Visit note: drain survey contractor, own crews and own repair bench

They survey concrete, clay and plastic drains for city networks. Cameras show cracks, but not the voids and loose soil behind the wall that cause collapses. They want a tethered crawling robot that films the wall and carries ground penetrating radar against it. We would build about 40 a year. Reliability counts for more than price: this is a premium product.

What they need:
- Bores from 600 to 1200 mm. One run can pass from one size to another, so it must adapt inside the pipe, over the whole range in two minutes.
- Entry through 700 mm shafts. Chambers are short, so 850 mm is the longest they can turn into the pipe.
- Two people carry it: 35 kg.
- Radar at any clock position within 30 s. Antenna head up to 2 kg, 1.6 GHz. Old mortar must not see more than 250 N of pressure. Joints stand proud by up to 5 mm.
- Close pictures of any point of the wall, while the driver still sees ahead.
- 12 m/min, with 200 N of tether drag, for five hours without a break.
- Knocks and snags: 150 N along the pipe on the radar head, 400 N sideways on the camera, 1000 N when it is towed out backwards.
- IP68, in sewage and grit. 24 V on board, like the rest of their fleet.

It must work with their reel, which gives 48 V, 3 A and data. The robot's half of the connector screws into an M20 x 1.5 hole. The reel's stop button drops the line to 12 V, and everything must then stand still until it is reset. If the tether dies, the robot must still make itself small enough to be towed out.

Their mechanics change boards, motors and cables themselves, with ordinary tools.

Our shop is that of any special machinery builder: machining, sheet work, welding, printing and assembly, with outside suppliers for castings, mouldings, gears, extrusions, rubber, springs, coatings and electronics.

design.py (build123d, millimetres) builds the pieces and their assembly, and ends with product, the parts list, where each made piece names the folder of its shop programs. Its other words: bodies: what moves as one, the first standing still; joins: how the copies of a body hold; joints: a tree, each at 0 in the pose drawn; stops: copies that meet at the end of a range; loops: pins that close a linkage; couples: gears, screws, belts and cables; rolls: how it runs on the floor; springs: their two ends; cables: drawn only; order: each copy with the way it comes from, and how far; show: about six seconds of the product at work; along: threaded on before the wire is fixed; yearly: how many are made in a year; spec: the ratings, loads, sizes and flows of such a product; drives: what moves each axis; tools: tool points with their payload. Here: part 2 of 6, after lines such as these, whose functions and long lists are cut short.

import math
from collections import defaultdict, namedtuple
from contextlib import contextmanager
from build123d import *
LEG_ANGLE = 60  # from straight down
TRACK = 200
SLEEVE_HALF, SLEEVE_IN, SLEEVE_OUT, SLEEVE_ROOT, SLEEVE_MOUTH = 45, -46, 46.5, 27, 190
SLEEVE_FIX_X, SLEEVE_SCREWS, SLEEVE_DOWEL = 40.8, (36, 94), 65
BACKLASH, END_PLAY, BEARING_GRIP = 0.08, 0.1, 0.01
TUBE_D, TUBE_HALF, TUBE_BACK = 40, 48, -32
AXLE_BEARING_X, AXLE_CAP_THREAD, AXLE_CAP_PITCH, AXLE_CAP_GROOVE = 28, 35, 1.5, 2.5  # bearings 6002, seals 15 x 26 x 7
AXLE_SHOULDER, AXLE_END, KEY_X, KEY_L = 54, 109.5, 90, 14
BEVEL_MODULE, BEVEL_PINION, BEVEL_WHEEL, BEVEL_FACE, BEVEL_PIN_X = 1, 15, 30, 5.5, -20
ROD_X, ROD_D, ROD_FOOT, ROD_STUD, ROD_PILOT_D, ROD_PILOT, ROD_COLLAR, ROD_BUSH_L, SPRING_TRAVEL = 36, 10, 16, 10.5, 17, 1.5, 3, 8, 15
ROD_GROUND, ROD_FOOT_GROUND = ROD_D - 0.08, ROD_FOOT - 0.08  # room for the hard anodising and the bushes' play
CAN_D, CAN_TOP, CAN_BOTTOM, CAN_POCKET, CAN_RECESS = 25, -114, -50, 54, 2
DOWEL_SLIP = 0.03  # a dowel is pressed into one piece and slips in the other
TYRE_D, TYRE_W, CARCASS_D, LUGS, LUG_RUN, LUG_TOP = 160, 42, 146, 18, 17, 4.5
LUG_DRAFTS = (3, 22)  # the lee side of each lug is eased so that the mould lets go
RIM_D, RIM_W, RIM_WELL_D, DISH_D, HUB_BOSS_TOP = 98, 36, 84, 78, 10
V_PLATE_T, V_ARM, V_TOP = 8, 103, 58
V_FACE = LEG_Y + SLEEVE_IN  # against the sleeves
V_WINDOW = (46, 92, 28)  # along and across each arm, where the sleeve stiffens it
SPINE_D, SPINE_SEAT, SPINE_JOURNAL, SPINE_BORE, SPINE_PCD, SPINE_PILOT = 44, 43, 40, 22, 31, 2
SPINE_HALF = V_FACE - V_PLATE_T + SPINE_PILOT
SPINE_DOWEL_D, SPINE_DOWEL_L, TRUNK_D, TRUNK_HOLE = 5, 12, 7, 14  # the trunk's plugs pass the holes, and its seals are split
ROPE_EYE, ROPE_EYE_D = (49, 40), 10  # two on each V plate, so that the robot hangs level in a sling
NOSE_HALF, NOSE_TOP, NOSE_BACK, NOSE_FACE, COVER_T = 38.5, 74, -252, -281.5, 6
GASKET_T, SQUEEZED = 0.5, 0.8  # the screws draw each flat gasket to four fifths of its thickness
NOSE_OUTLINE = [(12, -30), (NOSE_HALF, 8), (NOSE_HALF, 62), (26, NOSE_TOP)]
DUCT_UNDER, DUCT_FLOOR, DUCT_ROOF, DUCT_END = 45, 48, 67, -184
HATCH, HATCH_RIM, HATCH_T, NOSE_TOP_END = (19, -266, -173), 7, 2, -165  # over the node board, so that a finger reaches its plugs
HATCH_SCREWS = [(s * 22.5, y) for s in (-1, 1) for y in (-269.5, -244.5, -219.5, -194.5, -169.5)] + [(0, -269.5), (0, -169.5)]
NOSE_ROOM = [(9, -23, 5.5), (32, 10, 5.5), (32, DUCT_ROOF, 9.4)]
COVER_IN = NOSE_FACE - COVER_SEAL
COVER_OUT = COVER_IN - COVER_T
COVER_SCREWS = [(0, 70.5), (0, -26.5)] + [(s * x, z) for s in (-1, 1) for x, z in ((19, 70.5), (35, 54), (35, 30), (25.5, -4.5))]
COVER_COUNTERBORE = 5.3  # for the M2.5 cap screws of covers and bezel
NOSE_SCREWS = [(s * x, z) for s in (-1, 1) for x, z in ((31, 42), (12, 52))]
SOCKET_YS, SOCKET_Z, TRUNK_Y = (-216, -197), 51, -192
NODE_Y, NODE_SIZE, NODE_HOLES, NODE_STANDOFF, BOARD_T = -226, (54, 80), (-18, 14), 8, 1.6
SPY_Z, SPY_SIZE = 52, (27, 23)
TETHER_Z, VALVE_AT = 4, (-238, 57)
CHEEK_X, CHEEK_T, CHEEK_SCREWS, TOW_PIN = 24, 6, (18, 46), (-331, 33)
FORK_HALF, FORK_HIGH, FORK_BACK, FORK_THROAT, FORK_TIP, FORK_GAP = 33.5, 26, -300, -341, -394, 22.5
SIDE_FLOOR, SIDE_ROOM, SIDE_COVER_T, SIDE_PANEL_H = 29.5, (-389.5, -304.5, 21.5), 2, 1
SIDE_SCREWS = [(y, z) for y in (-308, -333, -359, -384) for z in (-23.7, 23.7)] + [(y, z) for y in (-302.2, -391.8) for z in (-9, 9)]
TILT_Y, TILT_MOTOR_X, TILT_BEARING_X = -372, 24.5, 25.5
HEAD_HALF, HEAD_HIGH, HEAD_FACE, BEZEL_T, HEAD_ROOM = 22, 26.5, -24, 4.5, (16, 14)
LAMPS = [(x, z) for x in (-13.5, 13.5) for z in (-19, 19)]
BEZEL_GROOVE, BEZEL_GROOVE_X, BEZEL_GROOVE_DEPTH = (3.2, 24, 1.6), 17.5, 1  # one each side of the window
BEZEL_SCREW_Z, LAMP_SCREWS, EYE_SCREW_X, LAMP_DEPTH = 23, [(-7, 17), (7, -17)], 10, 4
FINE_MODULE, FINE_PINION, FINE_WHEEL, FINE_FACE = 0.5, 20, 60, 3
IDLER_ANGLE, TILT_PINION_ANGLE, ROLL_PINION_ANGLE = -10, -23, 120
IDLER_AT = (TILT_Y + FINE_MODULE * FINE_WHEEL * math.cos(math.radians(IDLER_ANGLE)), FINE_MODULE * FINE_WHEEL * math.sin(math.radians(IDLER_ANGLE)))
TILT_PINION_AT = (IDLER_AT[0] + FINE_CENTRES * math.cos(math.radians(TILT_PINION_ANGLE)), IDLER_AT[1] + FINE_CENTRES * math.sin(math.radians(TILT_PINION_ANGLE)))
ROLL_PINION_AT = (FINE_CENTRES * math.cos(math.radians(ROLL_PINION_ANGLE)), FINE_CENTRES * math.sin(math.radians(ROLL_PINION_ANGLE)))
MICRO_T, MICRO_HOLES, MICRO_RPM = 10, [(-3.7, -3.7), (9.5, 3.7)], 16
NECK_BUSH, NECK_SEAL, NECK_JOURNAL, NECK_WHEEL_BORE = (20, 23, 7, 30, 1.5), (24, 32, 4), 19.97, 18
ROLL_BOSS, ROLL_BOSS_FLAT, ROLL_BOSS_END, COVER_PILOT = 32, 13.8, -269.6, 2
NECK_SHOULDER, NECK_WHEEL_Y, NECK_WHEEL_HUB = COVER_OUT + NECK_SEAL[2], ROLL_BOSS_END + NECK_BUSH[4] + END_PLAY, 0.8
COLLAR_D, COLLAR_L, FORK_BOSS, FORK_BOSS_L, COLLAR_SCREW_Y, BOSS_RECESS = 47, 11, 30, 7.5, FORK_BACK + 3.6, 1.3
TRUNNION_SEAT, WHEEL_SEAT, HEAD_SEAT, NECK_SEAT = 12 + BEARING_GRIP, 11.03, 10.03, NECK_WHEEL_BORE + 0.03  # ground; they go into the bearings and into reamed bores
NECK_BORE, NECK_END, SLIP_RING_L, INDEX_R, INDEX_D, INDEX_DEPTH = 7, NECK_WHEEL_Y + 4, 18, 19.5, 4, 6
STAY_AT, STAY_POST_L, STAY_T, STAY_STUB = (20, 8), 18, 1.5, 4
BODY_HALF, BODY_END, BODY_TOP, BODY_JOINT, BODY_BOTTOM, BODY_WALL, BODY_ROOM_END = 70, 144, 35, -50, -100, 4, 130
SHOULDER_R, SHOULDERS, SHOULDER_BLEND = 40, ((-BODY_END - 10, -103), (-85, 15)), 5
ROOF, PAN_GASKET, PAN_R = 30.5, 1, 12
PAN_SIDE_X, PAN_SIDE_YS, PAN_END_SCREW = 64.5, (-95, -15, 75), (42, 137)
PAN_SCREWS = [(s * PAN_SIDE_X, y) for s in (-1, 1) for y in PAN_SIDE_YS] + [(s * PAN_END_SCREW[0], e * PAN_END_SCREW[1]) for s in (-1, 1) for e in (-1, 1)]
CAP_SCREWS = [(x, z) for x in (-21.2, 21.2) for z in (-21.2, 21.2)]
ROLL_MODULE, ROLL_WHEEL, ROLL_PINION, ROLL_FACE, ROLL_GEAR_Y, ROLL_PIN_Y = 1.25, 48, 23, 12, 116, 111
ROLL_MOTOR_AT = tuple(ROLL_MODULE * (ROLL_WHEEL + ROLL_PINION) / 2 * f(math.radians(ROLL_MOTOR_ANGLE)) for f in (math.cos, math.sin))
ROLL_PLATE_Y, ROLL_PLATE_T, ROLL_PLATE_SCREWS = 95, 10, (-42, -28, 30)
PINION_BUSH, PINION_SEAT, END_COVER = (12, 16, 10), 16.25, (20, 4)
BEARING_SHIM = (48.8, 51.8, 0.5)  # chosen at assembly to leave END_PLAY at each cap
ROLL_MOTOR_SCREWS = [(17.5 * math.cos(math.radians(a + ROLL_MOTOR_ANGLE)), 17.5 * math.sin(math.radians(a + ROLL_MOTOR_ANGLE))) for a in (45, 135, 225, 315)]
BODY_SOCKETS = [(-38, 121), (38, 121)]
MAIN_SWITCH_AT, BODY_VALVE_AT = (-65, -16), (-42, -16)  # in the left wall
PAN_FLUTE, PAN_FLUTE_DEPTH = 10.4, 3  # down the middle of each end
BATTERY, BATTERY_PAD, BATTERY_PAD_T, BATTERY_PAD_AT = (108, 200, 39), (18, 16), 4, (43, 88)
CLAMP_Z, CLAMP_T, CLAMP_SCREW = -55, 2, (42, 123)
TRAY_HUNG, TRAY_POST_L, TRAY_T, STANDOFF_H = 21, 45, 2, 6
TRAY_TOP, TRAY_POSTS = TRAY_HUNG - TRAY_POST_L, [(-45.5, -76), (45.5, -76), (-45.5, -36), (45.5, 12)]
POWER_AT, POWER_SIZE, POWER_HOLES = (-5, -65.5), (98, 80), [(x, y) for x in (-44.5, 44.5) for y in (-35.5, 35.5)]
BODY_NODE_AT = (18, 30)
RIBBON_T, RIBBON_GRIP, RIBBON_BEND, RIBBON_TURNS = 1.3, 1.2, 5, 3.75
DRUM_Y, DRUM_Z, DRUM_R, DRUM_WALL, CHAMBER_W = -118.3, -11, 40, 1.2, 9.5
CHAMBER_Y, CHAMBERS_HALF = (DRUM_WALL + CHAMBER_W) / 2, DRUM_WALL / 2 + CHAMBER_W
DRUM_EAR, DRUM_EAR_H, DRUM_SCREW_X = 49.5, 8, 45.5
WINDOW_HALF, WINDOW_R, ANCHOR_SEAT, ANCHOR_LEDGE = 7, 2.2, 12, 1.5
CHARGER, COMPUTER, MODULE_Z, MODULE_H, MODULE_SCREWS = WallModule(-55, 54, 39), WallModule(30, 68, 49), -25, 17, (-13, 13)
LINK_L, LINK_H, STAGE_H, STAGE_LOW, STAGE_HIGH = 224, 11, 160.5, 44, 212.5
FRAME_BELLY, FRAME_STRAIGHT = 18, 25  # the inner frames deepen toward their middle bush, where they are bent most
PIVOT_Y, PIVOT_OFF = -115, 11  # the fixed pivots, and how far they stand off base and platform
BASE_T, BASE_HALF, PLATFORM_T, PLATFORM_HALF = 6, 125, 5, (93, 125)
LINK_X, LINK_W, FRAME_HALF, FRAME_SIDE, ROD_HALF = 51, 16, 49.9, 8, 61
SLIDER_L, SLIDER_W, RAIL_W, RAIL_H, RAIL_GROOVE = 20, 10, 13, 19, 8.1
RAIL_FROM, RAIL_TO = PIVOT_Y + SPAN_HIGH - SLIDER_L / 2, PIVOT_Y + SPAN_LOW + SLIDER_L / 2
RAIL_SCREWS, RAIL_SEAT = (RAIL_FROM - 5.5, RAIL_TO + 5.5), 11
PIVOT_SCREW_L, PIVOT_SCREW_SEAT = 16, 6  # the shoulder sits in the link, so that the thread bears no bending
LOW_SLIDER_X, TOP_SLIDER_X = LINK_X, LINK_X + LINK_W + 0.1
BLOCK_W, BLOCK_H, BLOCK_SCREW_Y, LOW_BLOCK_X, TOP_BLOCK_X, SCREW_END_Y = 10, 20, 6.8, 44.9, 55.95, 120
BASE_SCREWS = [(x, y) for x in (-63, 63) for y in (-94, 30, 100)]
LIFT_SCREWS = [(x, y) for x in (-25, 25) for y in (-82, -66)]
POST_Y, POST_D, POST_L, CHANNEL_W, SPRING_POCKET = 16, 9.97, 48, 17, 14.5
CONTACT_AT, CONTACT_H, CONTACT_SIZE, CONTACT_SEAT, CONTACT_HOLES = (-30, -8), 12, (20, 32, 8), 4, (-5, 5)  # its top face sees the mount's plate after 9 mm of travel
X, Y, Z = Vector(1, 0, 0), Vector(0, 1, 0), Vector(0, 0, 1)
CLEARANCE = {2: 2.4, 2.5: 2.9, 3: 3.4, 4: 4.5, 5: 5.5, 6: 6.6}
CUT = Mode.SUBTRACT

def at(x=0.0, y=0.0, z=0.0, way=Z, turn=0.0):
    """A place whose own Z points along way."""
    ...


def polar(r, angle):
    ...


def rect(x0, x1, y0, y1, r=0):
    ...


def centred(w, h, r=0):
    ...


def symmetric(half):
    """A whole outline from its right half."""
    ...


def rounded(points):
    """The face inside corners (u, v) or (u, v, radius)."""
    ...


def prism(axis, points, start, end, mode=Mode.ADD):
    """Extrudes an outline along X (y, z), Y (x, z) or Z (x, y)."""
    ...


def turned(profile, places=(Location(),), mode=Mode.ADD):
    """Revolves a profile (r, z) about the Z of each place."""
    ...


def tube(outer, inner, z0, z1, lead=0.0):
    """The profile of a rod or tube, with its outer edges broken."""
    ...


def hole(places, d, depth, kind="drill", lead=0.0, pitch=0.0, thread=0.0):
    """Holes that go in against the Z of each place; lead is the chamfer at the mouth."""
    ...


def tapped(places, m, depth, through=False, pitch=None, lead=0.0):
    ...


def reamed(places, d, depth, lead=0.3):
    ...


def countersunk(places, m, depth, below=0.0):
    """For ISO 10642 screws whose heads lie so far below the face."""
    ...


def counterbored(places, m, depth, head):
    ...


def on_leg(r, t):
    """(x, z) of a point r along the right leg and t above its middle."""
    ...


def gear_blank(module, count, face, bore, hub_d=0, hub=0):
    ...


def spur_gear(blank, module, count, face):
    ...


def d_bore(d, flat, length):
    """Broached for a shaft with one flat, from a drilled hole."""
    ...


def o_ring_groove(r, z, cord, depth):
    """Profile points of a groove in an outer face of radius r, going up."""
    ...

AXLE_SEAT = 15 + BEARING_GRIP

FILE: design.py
AXLE = [(0, -AXLE_END), (5.5, -AXLE_END), (5.99, 0.5 - AXLE_END), (5.99, -AXLE_SHOULDER), (6.9, -AXLE_SHOULDER), (AXLE_SEAT / 2, 1.5 - AXLE_SHOULDER), (AXLE_SEAT / 2, AXLE_BEARING_X - 6), (9.5, AXLE_BEARING_X - 6), (9.5, AXLE_BEARING_X),
        (AXLE_SEAT / 2, AXLE_BEARING_X), (AXLE_SEAT / 2, AXLE_SHOULDER - 1.5), (6.9, AXLE_SHOULDER), (5.99, AXLE_SHOULDER), (5.99, AXLE_END - 0.5), (5.5, AXLE_END), (0, AXLE_END)]


def make_axle():
    with BuildPart() as axle:
        turned(AXLE)
        for s in (-1, 1):
            prism("X", rect(-2, 2, s * KEY_X - KEY_L / 2, s * KEY_X + KEY_L / 2, 2), 3.5, 7, CUT)  # keyway DIN 6885, 4 wide
        tapped([at(0, 0, s * AXLE_END, s * Z) for s in (-1, 1)], 6, 11.5)
        hole([at(AXLE_SEAT / 2, 0, BEVEL_PIN_X, X)], 4, AXLE_SEAT)
    return axle.part


SHIELD_END = TRACK / 2 - RIM_W / 2
DIRT_SHIELD = [(6.025, AXLE_SHOULDER + 0.4), (6.425, AXLE_SHOULDER), (9, AXLE_SHOULDER), (9, TUBE_HALF + 2.5), (12, TUBE_HALF + 2.5), (12.5, TUBE_HALF + 3), (12.5, SHIELD_END - 9), (14.5, SHIELD_END - 6), (14.5, SHIELD_END), (6.025, SHIELD_END)]


def make_dirt_shield():
    with BuildPart() as shield:
        turned(DIRT_SHIELD)
    return shield.part


ROD_TOP = TUBE_BACK - CAN_TOP - CAN_RECESS
ROD_STEP, ROD_NECK = TUBE_BACK - CAN_BOTTOM + ROD_BUSH_L, ROD_PILOT + 1.5
GUIDE_ROD = [(0, -ROD_STUD), (3.4, -ROD_STUD), (4, 0.6 - ROD_STUD), (4, -ROD_NECK), (3.3, -ROD_NECK), (3.3, 0.1 - ROD_PILOT), (ROD_PILOT_D / 2 - 0.41, 0.1 - ROD_PILOT), (ROD_PILOT_D / 2 - 0.01, 0.5 - ROD_PILOT), (ROD_PILOT_D / 2 - 0.01, 0), (11, 0), (11, ROD_COLLAR), (ROD_FOOT_GROUND / 2, ROD_COLLAR),
             (ROD_FOOT_GROUND / 2, ROD_STEP - 0.4), (ROD_FOOT / 2 - 0.4, ROD_STEP), (ROD_GROUND / 2, ROD_STEP), (ROD_GROUND / 2, ROD_TOP - 0.6), (ROD_D / 2 - 0.6, ROD_TOP), (0, ROD_TOP)]


def make_guide_rod():
    with BuildPart() as rod:
        turned(GUIDE_ROD)
        tapped([at(0, 0, ROD_TOP)], 5, 11)
        hole([at(s * 9.5, 0, ROD_COLLAR) for s in (-1, 1)], 1.8, ROD_COLLAR)  # for a pin spanner
    return rod.part


HUB_BLANK = [(6, 0.5 - RIM_W / 2), (6.5, -RIM_W / 2), (RIM_D / 2, -RIM_W / 2), (RIM_D / 2, 3 - RIM_W / 2), (RIM_WELL_D / 2, 3 - RIM_W / 2), (RIM_WELL_D / 2, RIM_W / 2 - 3),
             (RIM_D / 2, RIM_W / 2 - 3), (RIM_D / 2, RIM_W / 2), (6, RIM_W / 2)]
HUB_KEYWAY = 7.8


def make_hub():
    with BuildPart() as hub:
        turned(HUB_BLANK)
        hole([at(0, 0, RIM_W / 2)], DISH_D, RIM_W / 2 - 3, "pocket", 1.5)
        hole([at(0, 0, -RIM_W / 2, -Z)], DISH_D, RIM_W / 2 - 1, "pocket", 1.5)
        turned([(6, 0.5 - RIM_W / 2), (6.5, -RIM_W / 2), (14.5, -RIM_W / 2), (14.5, 0), (12, 0), (12, HUB_BOSS_TOP), (6, HUB_BOSS_TOP)])
        hole([at(*polar(26, 30 + 60 * k), 3) for k in range(6)], 13, 4)
        prism("Z", rect(0, HUB_KEYWAY, -2, 2), -RIM_W / 2, HUB_BOSS_TOP, CUT)
    return hub.part


TYRE_BULGE = (57, 20)  # the carcass's widest ring
LUG_ROOT, LUG_CREST, LUG_END = TYRE_BULGE[0] - 2, TYRE_D / 2 + 1, TYRE_W / 2 + 0.5


def lug_section(height):
    """A chevron bar at this height above the axle: (round the tyre, across it)."""
    steep, flat = (LUG_TOP / 2 + (LUG_CREST - height) * math.tan(math.radians(draft)) for draft in LUG_DRAFTS)
    return [(-LUG_RUN - steep, -0.5), (-LUG_RUN + flat, -0.5), (flat, LUG_END), (-steep, LUG_END)]


def make_tyre():
    bead = [(RIM_WELL_D / 2, RIM_W / 2 - 3), (RIM_D / 2, RIM_W / 2 - 3), (RIM_D / 2, RIM_W / 2), TYRE_BULGE, (64, TYRE_BULGE[1] - 2, 8), (CARCASS_D / 2, 5, 12)]
    tread = [(TYRE_BULGE[0] + 1, TYRE_BULGE[1] - 0.6), (TYRE_D / 2, TYRE_W / 2)]
    with BuildPart() as lug:
        for height in (LUG_ROOT, LUG_CREST):
            with BuildSketch(Plane.YZ.offset(height)):
                Polygon(*lug_section(height), align=None)
        loft(ruled=True)
        add(Solid.revolve(Plane.XZ * rounded([*tread, (TYRE_D / 2, -5), (TYRE_BULGE[0] + 1, -5)]), 360, Axis.Z).rotate(Axis.Z, 180), mode=Mode.INTERSECT)
    with BuildPart() as tyre:
        turned([*bead, *((r, -z, *more) for r, z, *more in reversed(bead))], [Rot(0, 0, 3)])
        add([half.rotate(Axis.Z, 360 * k / LUGS) for half in (lug.part, lug.part.mirror(Plane.XY).rotate(Axis.Z, 180 / LUGS)) for k in range(LUGS)])
    return tyre.part


# ======== Frame ========
SPINE_SIDE = [(SPINE_D / 2, 88), (SPINE_SEAT / 2 - 0.015, 88.5), (SPINE_SEAT / 2 - 0.015, BODY_ROOM_END - 0.4), (SPINE_SEAT / 2 - 0.4, BODY_ROOM_END), ((SPINE_JOURNAL + BEARING_GRIP) / 2, BODY_ROOM_END), ((SPINE_JOURNAL + BEARING_GRIP) / 2, SPINE_HALF - 1),
              (SPINE_JOURNAL / 2 - 0.5, SPINE_HALF), (SPINE_BORE / 2 + 0.5, SPINE_HALF), (SPINE_BORE / 2, SPINE_HALF - 0.5)]
SPINE = [(r, -z) for r, z in reversed(SPINE_SIDE)] + SPINE_SIDE
SPINE_SCREWS = [polar(SPINE_PCD / 2, 60 * k) for k in range(6)]
SPINE_DOWELS = [polar(SPINE_PCD / 2, 90 + 120 * k) for k in range(3)]


def make_spine():
    with BuildPart() as spine:
        turned(SPINE)
        for half, floor in ((CHAMBERS_HALF, ANCHOR_SEAT), (CHAMBERS_HALF - ANCHOR_LEDGE, 0)):  # the trunks' window, with a seat for their anchor
            prism("Y", rect(-WINDOW_HALF, WINDOW_HALF, -DRUM_Y - half, -DRUM_Y + half, WINDOW_R), -floor, -SPINE_D, CUT)
        tapped([at(x, y, s * SPINE_HALF, s * Z) for s in (-1, 1) for x, y in SPINE_SCREWS], 4, 12)
        reamed([at(x, y, s * SPINE_HALF, s * Z) for s in (-1, 1) for x, y in SPINE_DOWELS], SPINE_DOWEL_D, 7.5)
        hole([at(0, SPINE_D / 2, -ROLL_PIN_Y, Y)], 5, SPINE_D)
    return spine.part


def make_v_plate():
    """Lies flat: X across the robot, Y up, the sleeves on its top face."""
    crotch = -SLEEVE_HALF / math.sin(math.radians(LEG_ANGLE))
    ear = ROPE_EYE[0] + ROPE_EYE_D
    neck = (SLEEVE_HALF + 1 - ear * math.cos(math.radians(LEG_ANGLE))) / math.sin(math.radians(LEG_ANGLE))
    spots = lambda radii: [(s * x, y) for s in (-1, 1) for r in radii for t in (-SLEEVE_FIX_X, SLEEVE_FIX_X) for x, y in [on_leg(r, t)]]
    with BuildPart() as plate:
        prism("Z", symmetric([(0, crotch, 4), (*on_leg(V_ARM, -SLEEVE_HALF - 1), 2), (*on_leg(V_ARM, SLEEVE_HALF + 1), 2), (ear, neck, 4), (ear, V_TOP - 8, ROPE_EYE_D), (NOSE_HALF, V_TOP - 8, 2), (NOSE_HALF - 8, V_TOP, 2)]), 0, V_PLATE_T)
        for s in (-1, 1):
            prism("Z", [(s * x, y, 8) for r, t, _ in rect(*V_WINDOW[:2], -V_WINDOW[2], V_WINDOW[2]) for x, y in [on_leg(r, t)]], 0, V_PLATE_T, CUT)
        hole([at(way=-Z)], SPINE_JOURNAL + 0.04, SPINE_PILOT, "bore", 0.3)
        hole([at(0, 0, V_PLATE_T)], TRUNK_HOLE + 2, V_PLATE_T - SPINE_PILOT, lead=1)
        reamed([at(x, y, SPINE_PILOT, -Z) for x, y in SPINE_DOWELS], SPINE_DOWEL_D + DOWEL_SLIP, V_PLATE_T - SPINE_PILOT)
        hole([at(s * ROPE_EYE[0], ROPE_EYE[1], V_PLATE_T) for s in (-1, 1)], ROPE_EYE_D, V_PLATE_T, lead=1)
        countersunk([at(x, y, V_PLATE_T) for x, y in SPINE_SCREWS], 4, V_PLATE_T - SPINE_PILOT)
        hole([at(x, y, 0, -Z) for x, y in spots(SLEEVE_SCREWS)], CLEARANCE[4], V_PLATE_T)
        countersunk([at(x, y, 0, -Z) for x, y in NOSE_SCREWS], 4, V_PLATE_T)
        reamed([at(x, y, V_PLATE_T) for x, y in spots([SLEEVE_DOWEL])], 4 + DOWEL_SLIP, V_PLATE_T)
    return plate.part


def hatch_outline(more):
    return rect(-HATCH[0] - more, HATCH[0] + more, HATCH[1] - more, HATCH[2] + more, 3 if more else 5.5)


def make_hatch():
    with BuildPart() as hatch:
        prism("Z", hatch_outline(HATCH_RIM), 0, HATCH_T)
        hole([at(x, y, HATCH_T) for x, y in HATCH_SCREWS], CLEARANCE[2.5], HATCH_T)
    return hatch.part


def make_hatch_gasket():
    with BuildPart() as gasket:
        prism("Z", hatch_outline(HATCH_RIM), 0, GASKET_T)
        prism("Z", hatch_outline(0), 0, GASKET_T, CUT)
        hole([at(x, y, GASKET_T) for x, y in HATCH_SCREWS], 2.6, GASKET_T)
    return gasket.part


def make_junction_housing():
    with BuildPart() as housing:
        prism("Y", symmetric(NOSE_OUTLINE), NOSE_FACE, NOSE_BACK)
        prism("Y", symmetric([(13, DUCT_UNDER, 10.5), (NOSE_HALF, 30.3), *NOSE_OUTLINE[2:]]), NOSE_BACK, -V_FACE)
        prism("X", [(-V_FACE, V_TOP), (-V_FACE, NOSE_TOP), (NOSE_TOP_END, NOSE_TOP)], -NOSE_HALF, NOSE_HALF, CUT)
        prism("Y", symmetric(NOSE_ROOM), NOSE_FACE, NOSE_BACK - 3, CUT)
        prism("Y", rect(-32, 32, DUCT_FLOOR, DUCT_ROOF, 9.4), NOSE_BACK - 3, DUCT_END, CUT)
        prism("Z", hatch_outline(0), DUCT_FLOOR, NOSE_TOP, CUT)
        tapped([at(x, y, NOSE_TOP) for x, y in HATCH_SCREWS], 2.5, 4.7)
        tapped([at(-NOSE_HALF, *VALVE_AT, -X)], 8, 8, through=True, pitch=1)
        tapped([at(x, NOSE_FACE, z, -Y) for x, z in COVER_SCREWS], 2.5, 7)
        tapped([at(x, -V_FACE, z, Y) for x, z in NOSE_SCREWS], 4, 10)
        tapped([at(s * NOSE_HALF, y, SOCKET_Z, s * X) for s in (-1, 1) for y in SOCKET_YS], 10, 14.5, pitch=0.75)
        countersunk([at(0, NODE_Y + y, DUCT_UNDER, -Z) for y in NODE_HOLES], 3, DUCT_FLOOR - DUCT_UNDER)
        hole([at(0, TRUNK_Y, DUCT_UNDER, -Z)], TRUNK_HOLE, DUCT_FLOOR - DUCT_UNDER)
    return housing.part


def end_cover():
    prism("Y", symmetric(NOSE_OUTLINE), COVER_OUT, COVER_IN)
    prism("Y", symmetric([(8.9, -22.8, 5.4), (31.8, 10.1, 5.4), (31.8, DUCT_ROOF - 0.2, 9.3)]), COVER_IN, COVER_IN + COVER_PILOT)
    hole([at(x, COVER_OUT, z, -Y) for x, z in COVER_SCREWS], COVER_COUNTERBORE, 2.5, "flat")
    hole([at(x, COVER_OUT, z, -Y) for x, z in COVER_SCREWS], CLEARANCE[2.5], COVER_T)


ROLL_MOTOR_PLACE = at(ROLL_PINION_AT[0], COVER_IN + COVER_PILOT + MICRO_T, ROLL_PINION_AT[1], Y, 90 - ROLL_PINION_ANGLE)


def make_nose_cover():
    with BuildPart() as cover:
        end_cover()
        with BuildSketch(Plane.XZ.offset(-COVER_IN)):
            Circle(ROLL_BOSS / 2)
            with PolarLocations(ROLL_BOSS_FLAT + ROLL_BOSS / 2, 1, ROLL_PINION_ANGLE):  # room for the roll motor
                Rectangle(ROLL_BOSS, ROLL_BOSS, mode=CUT)
        extrude(amount=ROLL_BOSS_END - COVER_IN, dir=Y)
        hole([at(0, COVER_OUT, 0, -Y)], NECK_SEAL[1] - BEARING_GRIP, NECK_SEAL[2] + NECK_BUSH[4], "bore", 0.4)  # the seal stops on the bush's flange
        hole([at(0, NECK_SHOULDER + NECK_BUSH[4], 0, -Y)], NECK_BUSH[1] - BEARING_GRIP, ROLL_BOSS_END - NECK_SHOULDER - NECK_BUSH[4], "bore", 0.3)
        prism("Y", rect(-SPY_SIZE[0] / 2, SPY_SIZE[0] / 2, SPY_Z - SPY_SIZE[1] / 2, SPY_Z + SPY_SIZE[1] / 2, 2.2), COVER_OUT, COVER_OUT + 3, CUT)
        hole([at(0, COVER_OUT + 3, SPY_Z, -Y)], 12.2, COVER_T + COVER_PILOT - 3)
        tapped([ROLL_MOTOR_PLACE * Pos(x, y, -MICRO_T) for x, y in MICRO_HOLES], 2, 5)
        hole([at(0, COVER_IN + COVER_PILOT, -INDEX_R, Y)], INDEX_D + 0.1, INDEX_DEPTH, "flat")
        tapped([at(STAY_AT[0], COVER_IN + COVER_PILOT, STAY_AT[1], Y)], 3, 5.5)
    return cover.part


def make_slip_ring_stay():
    reach = math.hypot(*STAY_AT)
    with BuildPart() as stay:
        prism("Z", rect(-4, reach + 4, -4, 4, 4), 0, STAY_T)
        hole([at(0, 0, STAY_T)], STAY_STUB + 0.1, STAY_T)
        hole([at(reach, 0, STAY_T)], CLEARANCE[3], STAY_T)
    return stay.part


def make_tail_cover():
    with BuildPart() as cover:
        end_cover()
        tapped([at(0, COVER_OUT, TETHER_Z, -Y)], 20, COVER_T + COVER_PILOT, through=True, pitch=1.5)
        countersunk([at(s * (CHEEK_X + CHEEK_T / 2), COVER_IN + COVER_PILOT, z, Y) for s in (-1, 1) for z in CHEEK_SCREWS], 3, COVER_T + COVER_PILOT)
    return cover.part


def make_cover_gasket():
    with BuildPart() as gasket:
        prism("Z", symmetric(NOSE_OUTLINE), 0, GASKET_T)
        prism("Z", symmetric(NOSE_ROOM), 0, GASKET_T, CUT)
        hole([at(x, y, GASKET_T) for x, y in COVER_SCREWS], 2.6, GASKET_T)
    return gasket.part


def make_tow_cheek():
    """Lies flat: X along the robot, Y up. The eye on top takes the lowering rope."""
    face = COVER_OUT
    with BuildPart() as cheek:
        prism("Z", [(face, 8), (face, 82, 4), (face - 14, 82, 5), (face - 14, 50, 3), (TOW_PIN[0] - 17, TOW_PIN[1], 6), (face - 10, 8, 2)], 0, CHEEK_T)
        prism("Z", [(face - 12, 17.5, 2), (face - 12, 43.5, 2), (TOW_PIN[0] + 4, TOW_PIN[1] - 0.5, 2)], 0, CHEEK_T, CUT)
        hole([at(face - 7, 74, CHEEK_T)], 7, CHEEK_T, lead=0.5)
        hole([at(*TOW_PIN, CHEEK_T)], CLEARANCE[4], CHEEK_T)
        tapped([at(face, y, CHEEK_T / 2, X) for y in CHEEK_SCREWS], 3, 9)
    return cheek.part


TOW_ROD = tube(10, 0, -CHEEK_X, CHEEK_X, 0.5)


def make_tow_rod():
    with BuildPart() as rod:
        turned(TOW_ROD)
        tapped([at(0, 0, s * CHEEK_X, s * Z) for s in (-1, 1)], 4, 10)
    return rod.part


# ======== Camera ========
NECK_SHAFT = [(NECK_SEAL[0] / 2, NECK_SHOULDER - 0.5), (NECK_SEAL[0] / 2 - 0.5, NECK_SHOULDER), (NECK_JOURNAL / 2, NECK_SHOULDER), (NECK_JOURNAL / 2, NECK_WHEEL_Y - 0.4), (NECK_JOURNAL / 2 - 0.4, NECK_WHEEL_Y),
              (NECK_SEAT / 2, NECK_WHEEL_Y), (NECK_SEAT / 2, NECK_END - 0.4), (NECK_WHEEL_BORE / 2 - 0.4, NECK_END), (NECK_BORE / 2, NECK_END)]
NECK = [(NECK_BORE / 2, FORK_BOSS_L + 0.2), (FORK_BOSS / 2 + 0.02, FORK_BOSS_L + 0.2), (FORK_BOSS / 2 + 0.02, 0.3), (FORK_BOSS / 2 + 0.32, 0), (COLLAR_D / 2 - 0.5, 0), (COLLAR_D / 2, 0.5), (COLLAR_D / 2, COLLAR_L - 1), (COLLAR_D / 2 - 1, COLLAR_L),
        (NECK_SEAL[0] / 2, COLLAR_L), *((r, y - FORK_BACK) for r, y in NECK_SHAFT)]


def collar_screws(d):
    """Four seats round the collar, on this diameter."""
    return [Rot(0, 45 + 90 * k, 0) * at(0, COLLAR_SCREW_Y, d / 2) for k in range(4)]


NECK_PLACE = at(0, FORK_BACK, 0, Y)


def make_camera_neck():
    with BuildPart() as neck:
        turned(NECK)
        tapped([NECK_PLACE.inverse() * seat for seat in collar_screws(COLLAR_D)], 4, (COLLAR_D - FORK_BOSS) / 2 + 0.1, through=True)
        hole([at(0, INDEX_R, COLLAR_L)], INDEX_D + 0.1, 2, "flat")
    return neck.part


TILT_MOTOR_PLACE = at(TILT_MOTOR_X, *TILT_PINION_AT, X, 90)
SIDE_OUTLINE = [(FORK_TIP, -FORK_HIGH, 8), (FORK_BACK, -FORK_HIGH, 3), (FORK_BACK, FORK_HIGH, 3), (FORK_TIP, FORK_HIGH, 8)]
SIDE_POCKET = rect(SIDE_ROOM[0], SIDE_ROOM[1], -SIDE_ROOM[2], SIDE_ROOM[2], 6.5)
SIDE_PANEL = [(FORK_TIP + 5, -21, 14), (FORK_BACK - 5, -21, 2), (FORK_BACK - 5, 21, 2), (FORK_TIP + 5, 21, 14)]


def make_camera_fork():
    with BuildPart() as fork:
        prism("X", [(FORK_TIP, -FORK_HIGH, 8), (FORK_BACK, -FORK_HIGH), (FORK_BACK, FORK_HIGH), (FORK_TIP, FORK_HIGH, 8)], -FORK_HALF, FORK_HALF)
        prism("Z", rect(-FORK_GAP, FORK_GAP, FORK_TIP - 10, FORK_THROAT, 5.2), -FORK_HIGH, FORK_HIGH, CUT)
        prism("X", rect(FORK_THROAT + 4, SIDE_ROOM[1], -SIDE_ROOM[2], SIDE_ROOM[2], 6.5), -FORK_HALF, TILT_MOTOR_X, CUT)
        for s in (-1, 1):
            prism("X", SIDE_POCKET, s * SIDE_FLOOR, s * FORK_HALF, CUT)
            hole([at(s * SIDE_FLOOR, TILT_Y, 0, s * X)], 18 - BEARING_GRIP, SIDE_FLOOR - TILT_BEARING_X, "bore", 0.3)
            hole([at(s * TILT_BEARING_X, TILT_Y, 0, s * X)], 16.5, 0.4, "flat")  # only the outer ring touches the seat
            hole([at(s * (TILT_BEARING_X - 0.4), TILT_Y, 0, s * X)], 12.1, TILT_BEARING_X - 0.4 - FORK_GAP, lead=0.3)
            tapped([at(s * FORK_HALF, y, z, s * X) for y, z in SIDE_SCREWS], 2, 5)
        face = TILT_MOTOR_PLACE * Pos(0, 0, SIDE_FLOOR - TILT_MOTOR_X)
        hole([face], 4.5, SIDE_FLOOR - TILT_MOTOR_X)
        tapped([face * Pos(x, y, 0) for x, y in MICRO_HOLES], 2, SIDE_FLOOR - TILT_MOTOR_X, through=True)
        reamed([at(SIDE_FLOOR, *IDLER_AT, X)], 4, 4.5)
        turned(tube(FORK_BOSS - 0.02, 0, 0, FORK_BOSS_L), [at(0, FORK_BACK, 0, Y)])
        hole([at(0, FORK_BACK + FORK_BOSS_L, 0, Y)], 12, BOSS_RECESS, "flat")  # for the collar's O-ring
        hole([at(0, FORK_BACK + FORK_BOSS_L - BOSS_RECESS, 0, Y)], NECK_BORE, FORK_BACK + FORK_BOSS_L - BOSS_RECESS - SIDE_ROOM[1], lead=0.4)
        hole(collar_screws(FORK_BOSS), 4.1, 1.5)
    return fork.part


def make_fork_cover():
    with BuildPart() as cover:
        prism("Z", SIDE_OUTLINE, 0, SIDE_COVER_T)
        prism("Z", SIDE_PANEL, SIDE_COVER_T, SIDE_COVER_T + SIDE_PANEL_H)
        hole([at(x, y, SIDE_COVER_T) for x, y in SIDE_SCREWS], 2.2, SIDE_COVER_T)
    return cover.part


def make_fork_gasket():
    with BuildPart() as gasket:
        prism("Z", SIDE_OUTLINE, 0, GASKET_T)
        prism("Z", SIDE_POCKET, 0, GASKET_T, CUT)
        hole([at(x, y, GASKET_T) for x, y in SIDE_SCREWS], 2.1, GASKET_T)
    return gasket.part


def lamp_room(less=0.0):
    """Clears the lamps and leaves a boss for each bezel screw."""
    side = [(6 + less, 23.5 - less, 2.2), (3.5 + less, 20.5 - less, 2.2)]
    return symmetric([(x, -z, r) for x, z, r in reversed(side)] + [(19 - less, less - 23.5, 2.2), (19 - less, 23.5 - less, 2.2)] + side)


def make_camera_head():
    """About the tilt axis."""
    with BuildPart() as head:
        prism("X", [(HEAD_FACE, -HEAD_HIGH), (HEAD_HIGH, -HEAD_HIGH, HEAD_HIGH), (HEAD_HIGH, HEAD_HIGH, HEAD_HIGH), (HEAD_FACE, HEAD_HIGH)], -HEAD_HALF, HEAD_HALF)
        prism("Y", lamp_room(), HEAD_FACE, HEAD_FACE + LAMP_DEPTH, CUT)
        prism("Y", centred(2 * HEAD_ROOM[0], 2 * HEAD_ROOM[1], 5.2), HEAD_FACE, 16, CUT)
        reamed([at(HEAD_HALF, 0, 0, X)], 10, 2 * HEAD_HALF)
        hole([at(-HEAD_HALF, 0, 0, -X)], 10, 1, "pocket", 0.3)
        tapped([at(0, HEAD_FACE, s * BEZEL_SCREW_Z, -Y) for s in (-1, 1)], 2.5, 7)
        tapped([at(x, HEAD_FACE + LAMP_DEPTH, z, -Y) for x, z in LAMP_SCREWS], 2, 5)
    return head.part


BEZEL_OUTLINE = centred(2 * HEAD_HALF, 2 * HEAD_HIGH, 3)


def make_camera_bezel():
    with BuildPart() as bezel:
        prism("Z", BEZEL_OUTLINE, 0, BEZEL_T)
        hole([at(0, 0, BEZEL_T)], 28.1, 2, "pocket", 0.3)
        hole([at(0, 0, BEZEL_T - 2)], 24, BEZEL_T - 2, "pocket")
        hole([at(x, y, BEZEL_T) for x, y in LAMPS], 10.1, 2, "flat")
        hole([at(x, y, BEZEL_T) for x, y in LAMPS], 8.1, BEZEL_T)
        for s in (-1, 1):
            prism("Z", [(s * BEZEL_GROOVE_X + x, y, r) for x, y, r in centred(*BEZEL_GROOVE)], BEZEL_T - BEZEL_GROOVE_DEPTH, BEZEL_T, CUT)
        screws = [at(0, s * BEZEL_SCREW_Z, BEZEL_T) for s in (-1, 1)]
        hole(screws, COVER_COUNTERBORE, 2.5, "flat")
        hole(screws, CLEARANCE[2.5], BEZEL_T)
    return bezel.part

def make_bezel_gasket():
    with BuildPart() as gasket:
        prism("Z", centred(2 * HEAD_HALF, 2 * HEAD_HIGH, 3), 0, GASKET_T)
        prism("Z", lamp_room(), 0, GASKET_T, CUT)
        hole([at(0, s * BEZEL_SCREW_Z, GASKET_T) for s in (-1, 1)], 2.6, GASKET_T)
    return gasket.part


TRUNNION_GROOVE = (FORK_GAP + TILT_BEARING_X) / 2
TRUNNION = [(2.5, HEAD_ROOM[0] + 0.5), (4.6, HEAD_ROOM[0] + 0.5), (HEAD_SEAT / 2, HEAD_ROOM[0] + 1), (HEAD_SEAT / 2, HEAD_HALF), (TRUNNION_SEAT / 2, HEAD_HALF), *o_ring_groove(TRUNNION_SEAT / 2, TRUNNION_GROOVE, 1, 0.755), (TRUNNION_SEAT / 2, SIDE_FLOOR), (6.7, SIDE_FLOOR), (6.7, SIDE_FLOOR + 0.5),
            (WHEEL_SEAT / 2, SIDE_FLOOR + 0.5), (WHEEL_SEAT / 2, SIDE_FLOOR + 2.9), (5.2, SIDE_FLOOR + 3.2), (2.5, SIDE_FLOOR + 3.2)]


def make_trunnion():
    with BuildPart() as trunnion:
        turned(TRUNNION)
    return trunnion.part


FINE_PINION_BLANK = tube(FINE_MODULE * (FINE_PINION + 2), 0, 0, FINE_FACE)
MICRO_FLAT = 1  # the 3 mm D shaft of the camera motors
PINION_BORE = (3.04, MICRO_FLAT + 0.02)
TILT_WHEEL_BLANK = gear_blank(FINE_MODULE, FINE_WHEEL, FINE_FACE, 11)
ROLL_WHEEL_BLANK = gear_blank(FINE_MODULE, FINE_WHEEL, FINE_FACE, NECK_WHEEL_BORE, 25, NECK_WHEEL_HUB)
IDLER_BLANK = gear_blank(FINE_MODULE, FINE_WHEEL, FINE_FACE + 0.6, 4.03)


def fine_gear(blank, count, face=FINE_FACE):
    with BuildPart() as gear:
        spur_gear(blank, FINE_MODULE, count, face)
    return gear.part


def make_camera_pinion():
    with BuildPart() as gear:
        spur_gear(FINE_PINION_BLANK, FINE_MODULE, FINE_PINION, FINE_FACE)
        d_bore(*PINION_BORE, FINE_FACE)
    return gear.part


def make_tilt_wheel():
    return fine_gear(TILT_WHEEL_BLANK, FINE_WHEEL)


def make_neck_wheel():
    return fine_gear(ROLL_WHEEL_BLANK, FINE_WHEEL)


def make_tilt_idler():
    return fine_gear(IDLER_BLANK, FINE_WHEEL, FINE_FACE + 0.6)


# ======== Body ========
def body_room(end=BODY_ROOM_END):
    """Inside the walls, round the bosses of the pan's screws."""
    x = BODY_HALF - BODY_WALL
    bosses = [p for y in PAN_SIDE_YS for p in ((x, y - 15, 10.5), (x - 9.5, y - 7, 3), (x - 9.5, y + 7, 3), (x, y + 15, 10.5))]
    front = [(x, -end, 10.5), *bosses] if end == BODY_ROOM_END else [(x - 9.5, -end, 10.5), *bosses[2:]]
    return symmetric([*front, (x, end, 10.5)])


def shoulder(start, end):
    """Rounds the body's two top edges between two stations."""
    cx, cz = BODY_HALF - SHOULDER_R, BODY_TOP - SHOULDER_R
    for s in (-1, 1):
        section = Plane.XZ * rounded([(SHOULDER_R, start, SHOULDER_BLEND), (2 * SHOULDER_R, start), (2 * SHOULDER_R, end), (SHOULDER_R, end, SHOULDER_BLEND)])
        quarter = Solid.revolve(section, 90, Axis.Z)
        add(quarter.moved(at(s * cx, 0, cz, Y, -90 if s > 0 else 180)), mode=CUT)


MODULE_SCREW_SEATS = [at(BODY_HALF, module.y + y, MODULE_Z, X) for module in (CHARGER, COMPUTER) for y in MODULE_SCREWS]


def make_body_housing():
    with BuildPart() as housing:
        prism("Z", centred(2 * BODY_HALF, 2 * BODY_END), BODY_JOINT, BODY_TOP)
        for start, end in SHOULDERS:
            shoulder(start, end)
        prism("Z", body_room(), BODY_JOINT, 4, CUT)
        prism("Z", centred(110, 2 * BODY_ROOM_END, 10.5), 4, TRAY_HUNG, CUT)
        prism("Z", symmetric([(41, -BODY_ROOM_END, 10.5), (41, 19, 4), (55, 26, 10.5), (55, BODY_ROOM_END, 10.5)]), TRAY_HUNG, ROOF, CUT)
        prism("Z", rect(-18, 18, ROLL_GEAR_Y - 8, BODY_ROOM_END, 10.5), ROOF, ROOF + 1.5, CUT)  # clears the spine gear
        hole([at(-BODY_HALF, *MAIN_SWITCH_AT, -X)], 16.25, BODY_WALL)
        hole([at(ROLL_MOTOR_AT[0], BODY_END, ROLL_MOTOR_AT[1], Y)], PINION_SEAT, BODY_END - BODY_ROOM_END)
        hole([at(ROLL_MOTOR_AT[0], BODY_END, ROLL_MOTOR_AT[1], Y)], *END_COVER, "bore", 0.3)
        tapped([at(-BODY_HALF, *BODY_VALVE_AT, -X)], 8, BODY_WALL, through=True, pitch=1)
        countersunk(MODULE_SCREW_SEATS, 3, BODY_WALL)
        for s in (-1, 1):
            hole([at(0, s * BODY_END, 0, s * Y)], 52 - BEARING_GRIP, BODY_END - BODY_ROOM_END, "bore", 0.7)  # bearings 6808
            tapped([at(x, s * BODY_END, z, s * Y) for x, z in CAP_SCREWS], 3, 8)
        tapped([at(x, y, BODY_JOINT, -Z) for x, y in PAN_SCREWS], 4, 11)
        tapped([at(x, y, TRAY_HUNG, -Z) for x, y in TRAY_POSTS], 3, 6.8)
        tapped([at(x, y, BODY_TOP) for x, y in BASE_SCREWS], 5, 11)
        tapped([at(x, y, BODY_TOP) for x, y in BODY_SOCKETS], 10, BODY_TOP - ROOF, through=True, pitch=0.75)
        countersunk([at(x, ROLL_PLATE_Y + ROLL_PLATE_T / 2, BODY_TOP) for x in ROLL_PLATE_SCREWS], 5, BODY_TOP - ROOF)
    return housing.part


PAN_TOP = BODY_JOINT - SQUEEZED * PAN_GASKET
PAN_FLANGE, PAN_FLOOR = 6, BODY_BOTTOM + 3
PAN_BAYS = centred(70, 2 * BODY_END - 12, 10.5)  # hollows both end walls between their screws


def clamp_screws(z):
    return [at(s * CLAMP_SCREW[0], e * CLAMP_SCREW[1], z) for s in (-1, 1) for e in (-1, 1)]


def make_battery_pan():
    with BuildPart() as pan:
        prism("Y", [(-BODY_HALF, BODY_BOTTOM, PAN_R), (BODY_HALF, BODY_BOTTOM, PAN_R), (BODY_HALF, PAN_TOP), (-BODY_HALF, PAN_TOP)], -BODY_END, BODY_END)
        prism("Z", body_room(), CLAMP_Z, PAN_TOP, CUT)
        prism("Z", body_room(BODY_ROOM_END - 12), BODY_BOTTOM + PAN_R, CLAMP_Z, CUT)
        prism("Z", centred(BATTERY[0] + 3, 2 * BODY_ROOM_END - 24, 10.5), PAN_FLOOR + 2, BODY_BOTTOM + PAN_R, CUT)
        prism("Z", PAN_BAYS, PAN_FLOOR + 2, PAN_TOP, CUT)
        prism("Z", centred(BATTERY[0] + 0.6, BATTERY[1] + 0.6, 10.5), PAN_FLOOR, PAN_FLOOR + 2, CUT)
        for s in (-1, 1):
            for y in PAN_SIDE_YS:
                prism("Z", rect(*sorted((s * (PAN_SIDE_X - 5.2), s * (BODY_HALF + 10))), y - 5.2, y + 5.2, 5.2), BODY_BOTTOM, PAN_TOP - PAN_FLANGE, CUT)
        turned(tube(PAN_FLUTE, 0, BODY_BOTTOM, PAN_TOP - PAN_FLANGE), [at(0, s * (BODY_END + PAN_FLUTE / 2 - PAN_FLUTE_DEPTH)) for s in (-1, 1)], CUT)
        hole([at(x, y, PAN_TOP) for x, y in PAN_SCREWS[:6]], CLEARANCE[4], PAN_FLANGE)
        counterbored([at(x, y, BODY_BOTTOM, -Z) for x, y in PAN_SCREWS[6:]], 4, PAN_TOP - BODY_BOTTOM, PAN_TOP - PAN_FLANGE - BODY_BOTTOM)
        tapped(clamp_screws(CLAMP_Z), 3, 7)
    return pan.part


def make_pan_gasket():
    with BuildPart() as gasket:
        prism("Z", centred(2 * BODY_HALF, 2 * BODY_END, 1), 0, PAN_GASKET)
        for room in (body_room(), PAN_BAYS):
            prism("Z", room, 0, PAN_GASKET, CUT)
        hole([at(x, y, PAN_GASKET) for x, y in PAN_SCREWS], CLEARANCE[4], PAN_GASKET)
    return gasket.part


CAP_GROOVE_Z, CAP_END = -4.2, BEARING_SHIM[2] + END_PLAY - 7
BODY_CAP = [(23.5, 2.6), (23.9, 3), (33.5, 3), (34, 2.5), (34, 0), (25.97, 0), *reversed(o_ring_groove(25.97, CAP_GROOVE_Z, 1.5, 1.12)), (25.97, CAP_END + 0.4), (25.6, CAP_END), (24.3, CAP_END), (24.3, CAP_END + 0.4), (20.5, CAP_END + 0.4), (20.5, -1.2), (23.5, -1.2)]


def make_body_cap():
    with BuildPart() as cap:
        turned(BODY_CAP)
        countersunk([at(x, y, 3) for x, y in CAP_SCREWS], 3, 3)
    return cap.part


ROLL_GEAR_BLANK = gear_blank(ROLL_MODULE, ROLL_WHEEL, ROLL_FACE, SPINE_SEAT, 52, 10)
ROLL_PINION_BLANK = gear_blank(ROLL_MODULE, ROLL_PINION, ROLL_FACE, 12, 20, 7)


def make_spine_gear():
    with BuildPart() as gear:
        spur_gear(ROLL_GEAR_BLANK, ROLL_MODULE, ROLL_WHEEL, ROLL_FACE)
        hole([at(26, 0, ROLL_FACE + ROLL_GEAR_Y - ROLL_PIN_Y, X)], 5, 52)
    return gear.part


def make_roll_pinion():
    with BuildPart() as gear:
        spur_gear(ROLL_PINION_BLANK, ROLL_MODULE, ROLL_PINION, ROLL_FACE)
        prism("Z", rect(0, HUB_KEYWAY, -2, 2), 0, ROLL_FACE + 7, CUT)
        tapped([at(-10, 0, ROLL_FACE + 3.5, -X)], 4, 5, through=True)
    return gear.part


def make_roll_motor_plate():
    x, z = ROLL_MOTOR_AT
    with BuildPart() as plate:
        prism("Y", [(36, ROOF), (-49, ROOF), (-54, 15, 6), (x - 22, z - 21.5, 20), (x + 24, z - 21.5, 14), (x + 21, z + 8, 3), (-24, -8, 8), (-23, 23, 20), (23, 23, 6.5), (25, 14, 2), (36, 14, 2)], ROLL_PLATE_Y, ROLL_PLATE_Y + ROLL_PLATE_T)
        hole([at(x, ROLL_PLATE_Y, z, -Y)], 25.05, ROLL_PLATE_T, "bore", 0.3)
        hole([at(x + dx, ROLL_PLATE_Y + ROLL_PLATE_T, z + dz, Y) for dx, dz in ROLL_MOTOR_SCREWS], CLEARANCE[3], ROLL_PLATE_T, lead=1.66)
        tapped([at(u, ROLL_PLATE_Y + ROLL_PLATE_T / 2, ROOF) for u in ROLL_PLATE_SCREWS], 5, 9)
    return plate.part


BOARD_POSTS = [(POWER_AT[0] + x, POWER_AT[1] + y) for x, y in POWER_HOLES] + [(BODY_NODE_AT[0], BODY_NODE_AT[1] + y) for y in NODE_HOLES]
DRUM_SCREWS = [(s * DRUM_SCREW_X, DRUM_Y - s * CHAMBER_Y) for s in (-1, 1)]


def make_tray():
    """Two arms reach forward under the drum's ears; the rear leg passes the roll motor."""
    front, rear, arm = POWER_AT[1] - POWER_SIZE[1] / 2, POWER_AT[1] + POWER_SIZE[1] / 2, DRUM_Y - CHAMBER_W
    left, right, inside = POWER_AT[0] - POWER_SIZE[0] / 2, DRUM_EAR - 0.8, DRUM_R + 1
    arms = [(-DRUM_EAR, front, 1), (-DRUM_EAR, arm, 2), (-inside, arm, 2), (-inside, front, 2), (inside, front, 2), (inside, arm, 2), (right, arm, 2)]
    leg = [(right, 18, 4), (25, 50, 6), (11, 50, 6), (2, rear, 6)]
    with BuildPart() as tray:
        prism("Z", [(left, front, 2), *arms, *leg, (left, rear, 2), (left, -54, 2), (-DRUM_EAR, -58, 2), (-DRUM_EAR, -84, 2), (left, -88, 2)], 0, TRAY_T)
        prism("Z", rect(-37, 35, front + 11, rear - 13, 8), 0, TRAY_T, CUT)
        hole([at(x, y, TRAY_T) for x, y in TRAY_POSTS + DRUM_SCREWS], CLEARANCE[3], TRAY_T, "cut")
        hole([at(x, y, TRAY_T) for x, y in BOARD_POSTS], 4.2, TRAY_T, "cut")
    return tray.part


def make_battery_clamp():
    (x, y), (w, l), end = BATTERY_PAD_AT, BATTERY_PAD, BODY_ROOM_END - 1
    with BuildPart() as clamp:
        prism("Z", symmetric([(x + w / 2 + 1, end, 6), (x + w / 2 + 1, y - l / 2, 4), (x - w / 2 - 1, y - l / 2, 4), (x - w / 2 - 1, end - 12, 6)]), 0, CLAMP_T)
        hole([at(s * CLAMP_SCREW[0], CLAMP_SCREW[1], CLAMP_T) for s in (-1, 1)], CLEARANCE[3], CLAMP_T, "cut")
    return clamp.part


def chamber(s):
    """From and to along Y, about the drum's middle wall. The ribbon in it leaves the drum on the side s."""
    return s * DRUM_WALL / 2, s * CHAMBERS_HALF


def drum_half(side):
    """Above (1) or below (-1) the drum's joint: the rim, two ears, and three walls that clear the spine."""
    half, r = CHAMBERS_HALF + DRUM_WALL, SPINE_D / 2 + 1
    turned(tube(2 * (DRUM_R + DRUM_WALL), 0, -half, half), [at(0, 0, DRUM_Z, Y)])
    prism("Z", centred(2 * DRUM_EAR, 2 * half, 1), DRUM_Z, DRUM_Z + DRUM_EAR_H if side > 0 else TRAY_TOP)
    prism("Z", centred(3 * DRUM_R, 3 * half), DRUM_Z, DRUM_Z - side * 2 * DRUM_R, CUT)
    for s in (-1, 1):
        turned(tube(2 * DRUM_R, 0, *chamber(s)), [at(0, 0, DRUM_Z, Y)], CUT)
    turned(tube(2 * r, 0, -half, half), [at(way=Y)], CUT)
    if side > 0:
        prism("Y", rect(-r, r, DRUM_Z, 0), -half, half, CUT)


def make_cable_drum():
    with BuildPart() as drum:
        drum_half(1)
        for s in (-1, 1):  # a round lip leads each ribbon into the joint
            lip = [(DRUM_R - 3, DRUM_Z + RIBBON_BEND + 1), (DRUM_R, DRUM_Z + RIBBON_BEND + 1), (DRUM_R, DRUM_Z, RIBBON_BEND)]
            prism("Y", [(s * x, *more) for x, *more in (*lip, (DRUM_EAR, DRUM_Z), (DRUM_EAR, DRUM_Z - 1), (DRUM_R - 3, DRUM_Z - 1))], *chamber(s), CUT)
        hole([at(x, y - DRUM_Y, DRUM_Z, -Z) for x, y in DRUM_SCREWS], 4, DRUM_EAR_H)
    return drum.part


def make_drum_cover():
    with BuildPart() as cover:
        drum_half(-1)
        for s in (-1, 1):  # clamps each ribbon against the drum's ear
            prism("Y", rect(s * (DRUM_R - 3), s * DRUM_EAR, DRUM_Z - RIBBON_GRIP, DRUM_Z), *chamber(s), CUT)
        hole([at(x, y - DRUM_Y, DRUM_Z) for x, y in DRUM_SCREWS], CLEARANCE[3], DRUM_Z - TRAY_TOP)
    return cover.part


def make_cable_anchor():
    """Glued into the spine's window: it wedges each ribbon against a side wall, and leads it over a round nose onto the spine."""
    r, nose = SPINE_SEAT / 2, WINDOW_HALF - RIBBON_GRIP
    with BuildPart() as anchor:
        prism("Z", centred(2 * WINDOW_HALF - 0.2, 2 * CHAMBERS_HALF - 0.2, WINDOW_R), -r, -ANCHOR_SEAT)
        turned(tube(SPINE_SEAT, 0, -r, r), [at(way=Y)], Mode.INTERSECT)
        for s in (-1, 1):
            way = [(nose, -ANCHOR_SEAT), (nose, -r, RIBBON_BEND), (0, -r), (0, -r - 1), (r, -r - 1), (r, -ANCHOR_SEAT)]
            prism("Y", [(s * x, *more) for x, *more in way], *chamber(s), CUT)
    return anchor.part


def make_battery_pad():
    with BuildPart() as pad:
        prism("Z", centred(*BATTERY_PAD, 4), 0, BATTERY_PAD_T)
    return pad.part


# ======== Lift ========
def pivot_screws(x, y, across=False):
    return [(x + d, y) if across else (x, y + d) for d in (-BLOCK_SCREW_Y, BLOCK_SCREW_Y)]


def rail_x(slider_x):
    """The middle of the rail that takes this slider."""
    return slider_x + SLIDER_W + 0.1 - RAIL_GROOVE + RAIL_W / 2


def make_lift_base():
    with BuildPart() as base:
        prism("Z", [(-BODY_HALF, -BASE_HALF, 3), (BODY_HALF, -BASE_HALF, 3), (BODY_HALF, BASE_HALF, 3), (48, BASE_HALF, 2), (48, -30, 6), (34, -44, 6), (34, -104, 6), (-34, -104, 6), (-34, -44, 6), (-48, -30, 6), (-48, BASE_HALF, 2), (-BODY_HALF, BASE_HALF, 3)], 0, BASE_T)
        countersunk([at(x, y, BASE_T) for x, y in BASE_SCREWS], 5, BASE_T)
        tapped([at(s * rail_x(LOW_SLIDER_X), y, BASE_T) for s in (-1, 1) for y in RAIL_SCREWS], 4, BASE_T, through=True)
        tapped([at(x, y, BASE_T) for s in (-1, 1) for x, y in pivot_screws(s * LOW_BLOCK_X, PIVOT_Y)], 3, BASE_T, through=True)
    return base.part


RADAR_CABLE_HOLE = (-42, -66)


def make_platform():
    with BuildPart() as platform:
        prism("Z", centred(2 * PLATFORM_HALF[0], 2 * PLATFORM_HALF[1], 2), 0, PLATFORM_T)
        for x0, x1, y0, y1 in ((-62, -16, 36, 108), (16, 62, 36, 108), (-82, -56, -100, -70), (56, 82, -100, -70), (-62, -34, -36, 24), (34, 62, -36, 24)):
            prism("Z", rect(x0, x1, y0, y1, 6), 0, PLATFORM_T, CUT)
        tapped([at(s * rail_x(TOP_SLIDER_X), y, 0, -Z) for s in (-1, 1) for y in RAIL_SCREWS], 4, PLATFORM_T, through=True)
        blocks = [*pivot_screws(-TOP_BLOCK_X, PIVOT_Y), *pivot_screws(TOP_BLOCK_X, PIVOT_Y), *pivot_screws(0, SCREW_END_Y, across=True)]
        tapped([at(x, y, 0, -Z) for x, y in blocks], 3, PLATFORM_T, through=True)
        countersunk([at(x, y, PLATFORM_T) for x, y in LIFT_SCREWS], 4, PLATFORM_T)
        hole([at(0, s * POST_Y, 0, -Z) for s in (-1, 1)], CLEARANCE[5], PLATFORM_T)
        tapped([at(CONTACT_AT[0], CONTACT_AT[1] + y, 0, -Z) for y in CONTACT_HOLES], 3, PLATFORM_T, through=True)
        hole([at(*RADAR_CABLE_HOLE, PLATFORM_T)], 13, PLATFORM_T, "cut")
    return platform.part


def make_pivot_block():
    """Stands on z = 0, its bore along X."""
    with BuildPart() as block:
        prism("X", symmetric([(10, 0), (10, BLOCK_H, 1)]), -BLOCK_W / 2, BLOCK_W / 2)
        reamed([at(BLOCK_W / 2, 0, PIVOT_OFF, X)], 8, BLOCK_W)
        hole([at(x, y, BLOCK_H) for x, y in pivot_screws(0, 0)], CLEARANCE[3], BLOCK_H)
    return block.part


def make_rail():
    """Stands on z = 0, its groove open to -X; the groove's ends are the lift's stops."""
    half = (RAIL_TO - RAIL_FROM) / 2
    with BuildPart() as rail:
        prism("X", symmetric([(half + 10.3, 0), (half + 10.3, RAIL_H - 4), (half - 9, RAIL_H)]), -RAIL_W / 2, RAIL_W / 2)
        prism("X", rect(-half, half, PIVOT_OFF - 5.05, PIVOT_OFF + 5.05, 5.05), -RAIL_W / 2, RAIL_GROOVE - RAIL_W / 2, CUT)
        counterbored([at(0, s * (RAIL_SCREWS[1] - RAIL_SCREWS[0]) / 2, RAIL_H) for s in (-1, 1)], 4, RAIL_H, RAIL_H - RAIL_SEAT)
    return rail.part


def make_slider():
    with BuildPart() as slider:
        prism("Z", centred(SLIDER_L, 9.95, 4.975), 0, SLIDER_W)
        reamed([at(0, 0, SLIDER_W)], 5.97, SLIDER_W)
    return slider.part


LINK_OUTLINE = rect(-LINK_H / 2, LINK_L + LINK_H / 2, -LINK_H / 2, LINK_H / 2, LINK_H / 2)


def outer_link(bushed):
    """Along Y, its inner face on x = 0."""
    with BuildPart() as link:
        prism("X", LINK_OUTLINE, 0, LINK_W)
        for middle in (LINK_L / 4, LINK_L * 3 / 4):
            for k in (-1, 0, 1):
                prism("Z", rect(3, LINK_W - 3, middle + 30 * k - 11, middle + 30 * k + 11, 3.5), -LINK_H / 2, LINK_H / 2, CUT)
        hole([at(0, LINK_L / 2, 0, -X)], 6, PIVOT_SCREW_SEAT, "flat", 0.3)
        tapped([at(PIVOT_SCREW_SEAT, LINK_L / 2, 0, -X)], 5, LINK_W - PIVOT_SCREW_SEAT, through=True)
        for y in (0,) if bushed else (0, LINK_L):
            hole([at(0, y, 0, -X)], 6.05, ROD_HALF - LINK_X, "flat", 0.3)
            counterbored([at(LINK_W, y, 0, X)], 3, LINK_W - ROD_HALF + LINK_X, 3)
        if bushed:
            reamed([at(0, LINK_L, 0, -X)], 8, LINK_W)
    return link.part


def make_lower_link():
    return outer_link(False)


def make_upper_link():
    return outer_link(True)


def make_inner_frame():
    with BuildPart() as frame:
        edge = [(FRAME_STRAIGHT, LINK_H / 2, 100), (LINK_L / 2, FRAME_BELLY / 2, 100), (LINK_L - FRAME_STRAIGHT, LINK_H / 2, 100)]
        prism("X", [LINK_OUTLINE[0], *((y, -z, r) for y, z, r in edge), *LINK_OUTLINE[1:3], *reversed(edge), LINK_OUTLINE[3]], -FRAME_HALF, FRAME_HALF)
        for y0, y1 in ((-20, 10), (17, LINK_L - 17), (LINK_L - 10, LINK_L + 20)):
            prism("Z", rect(FRAME_SIDE - FRAME_HALF, FRAME_HALF - FRAME_SIDE, y0, y1, 5.5), -FRAME_BELLY / 2, FRAME_BELLY / 2, CUT)
        reamed([at(s * FRAME_HALF, y, 0, s * X) for s in (-1, 1) for y in (0, LINK_L / 2, LINK_L)], 8, FRAME_SIDE)
    return frame.part


CROSS_ROD = tube(6, 0, -ROD_HALF, ROD_HALF, 0.4)


def make_cross_rod():
    with BuildPart() as rod:
        turned(CROSS_ROD)
        tapped([at(0, 0, s * ROD_HALF, s * Z) for s in (-1, 1)], 3, 9)
    return rod.part


YOKE_HALF, NUT_SCREW_X = 7, 9.5
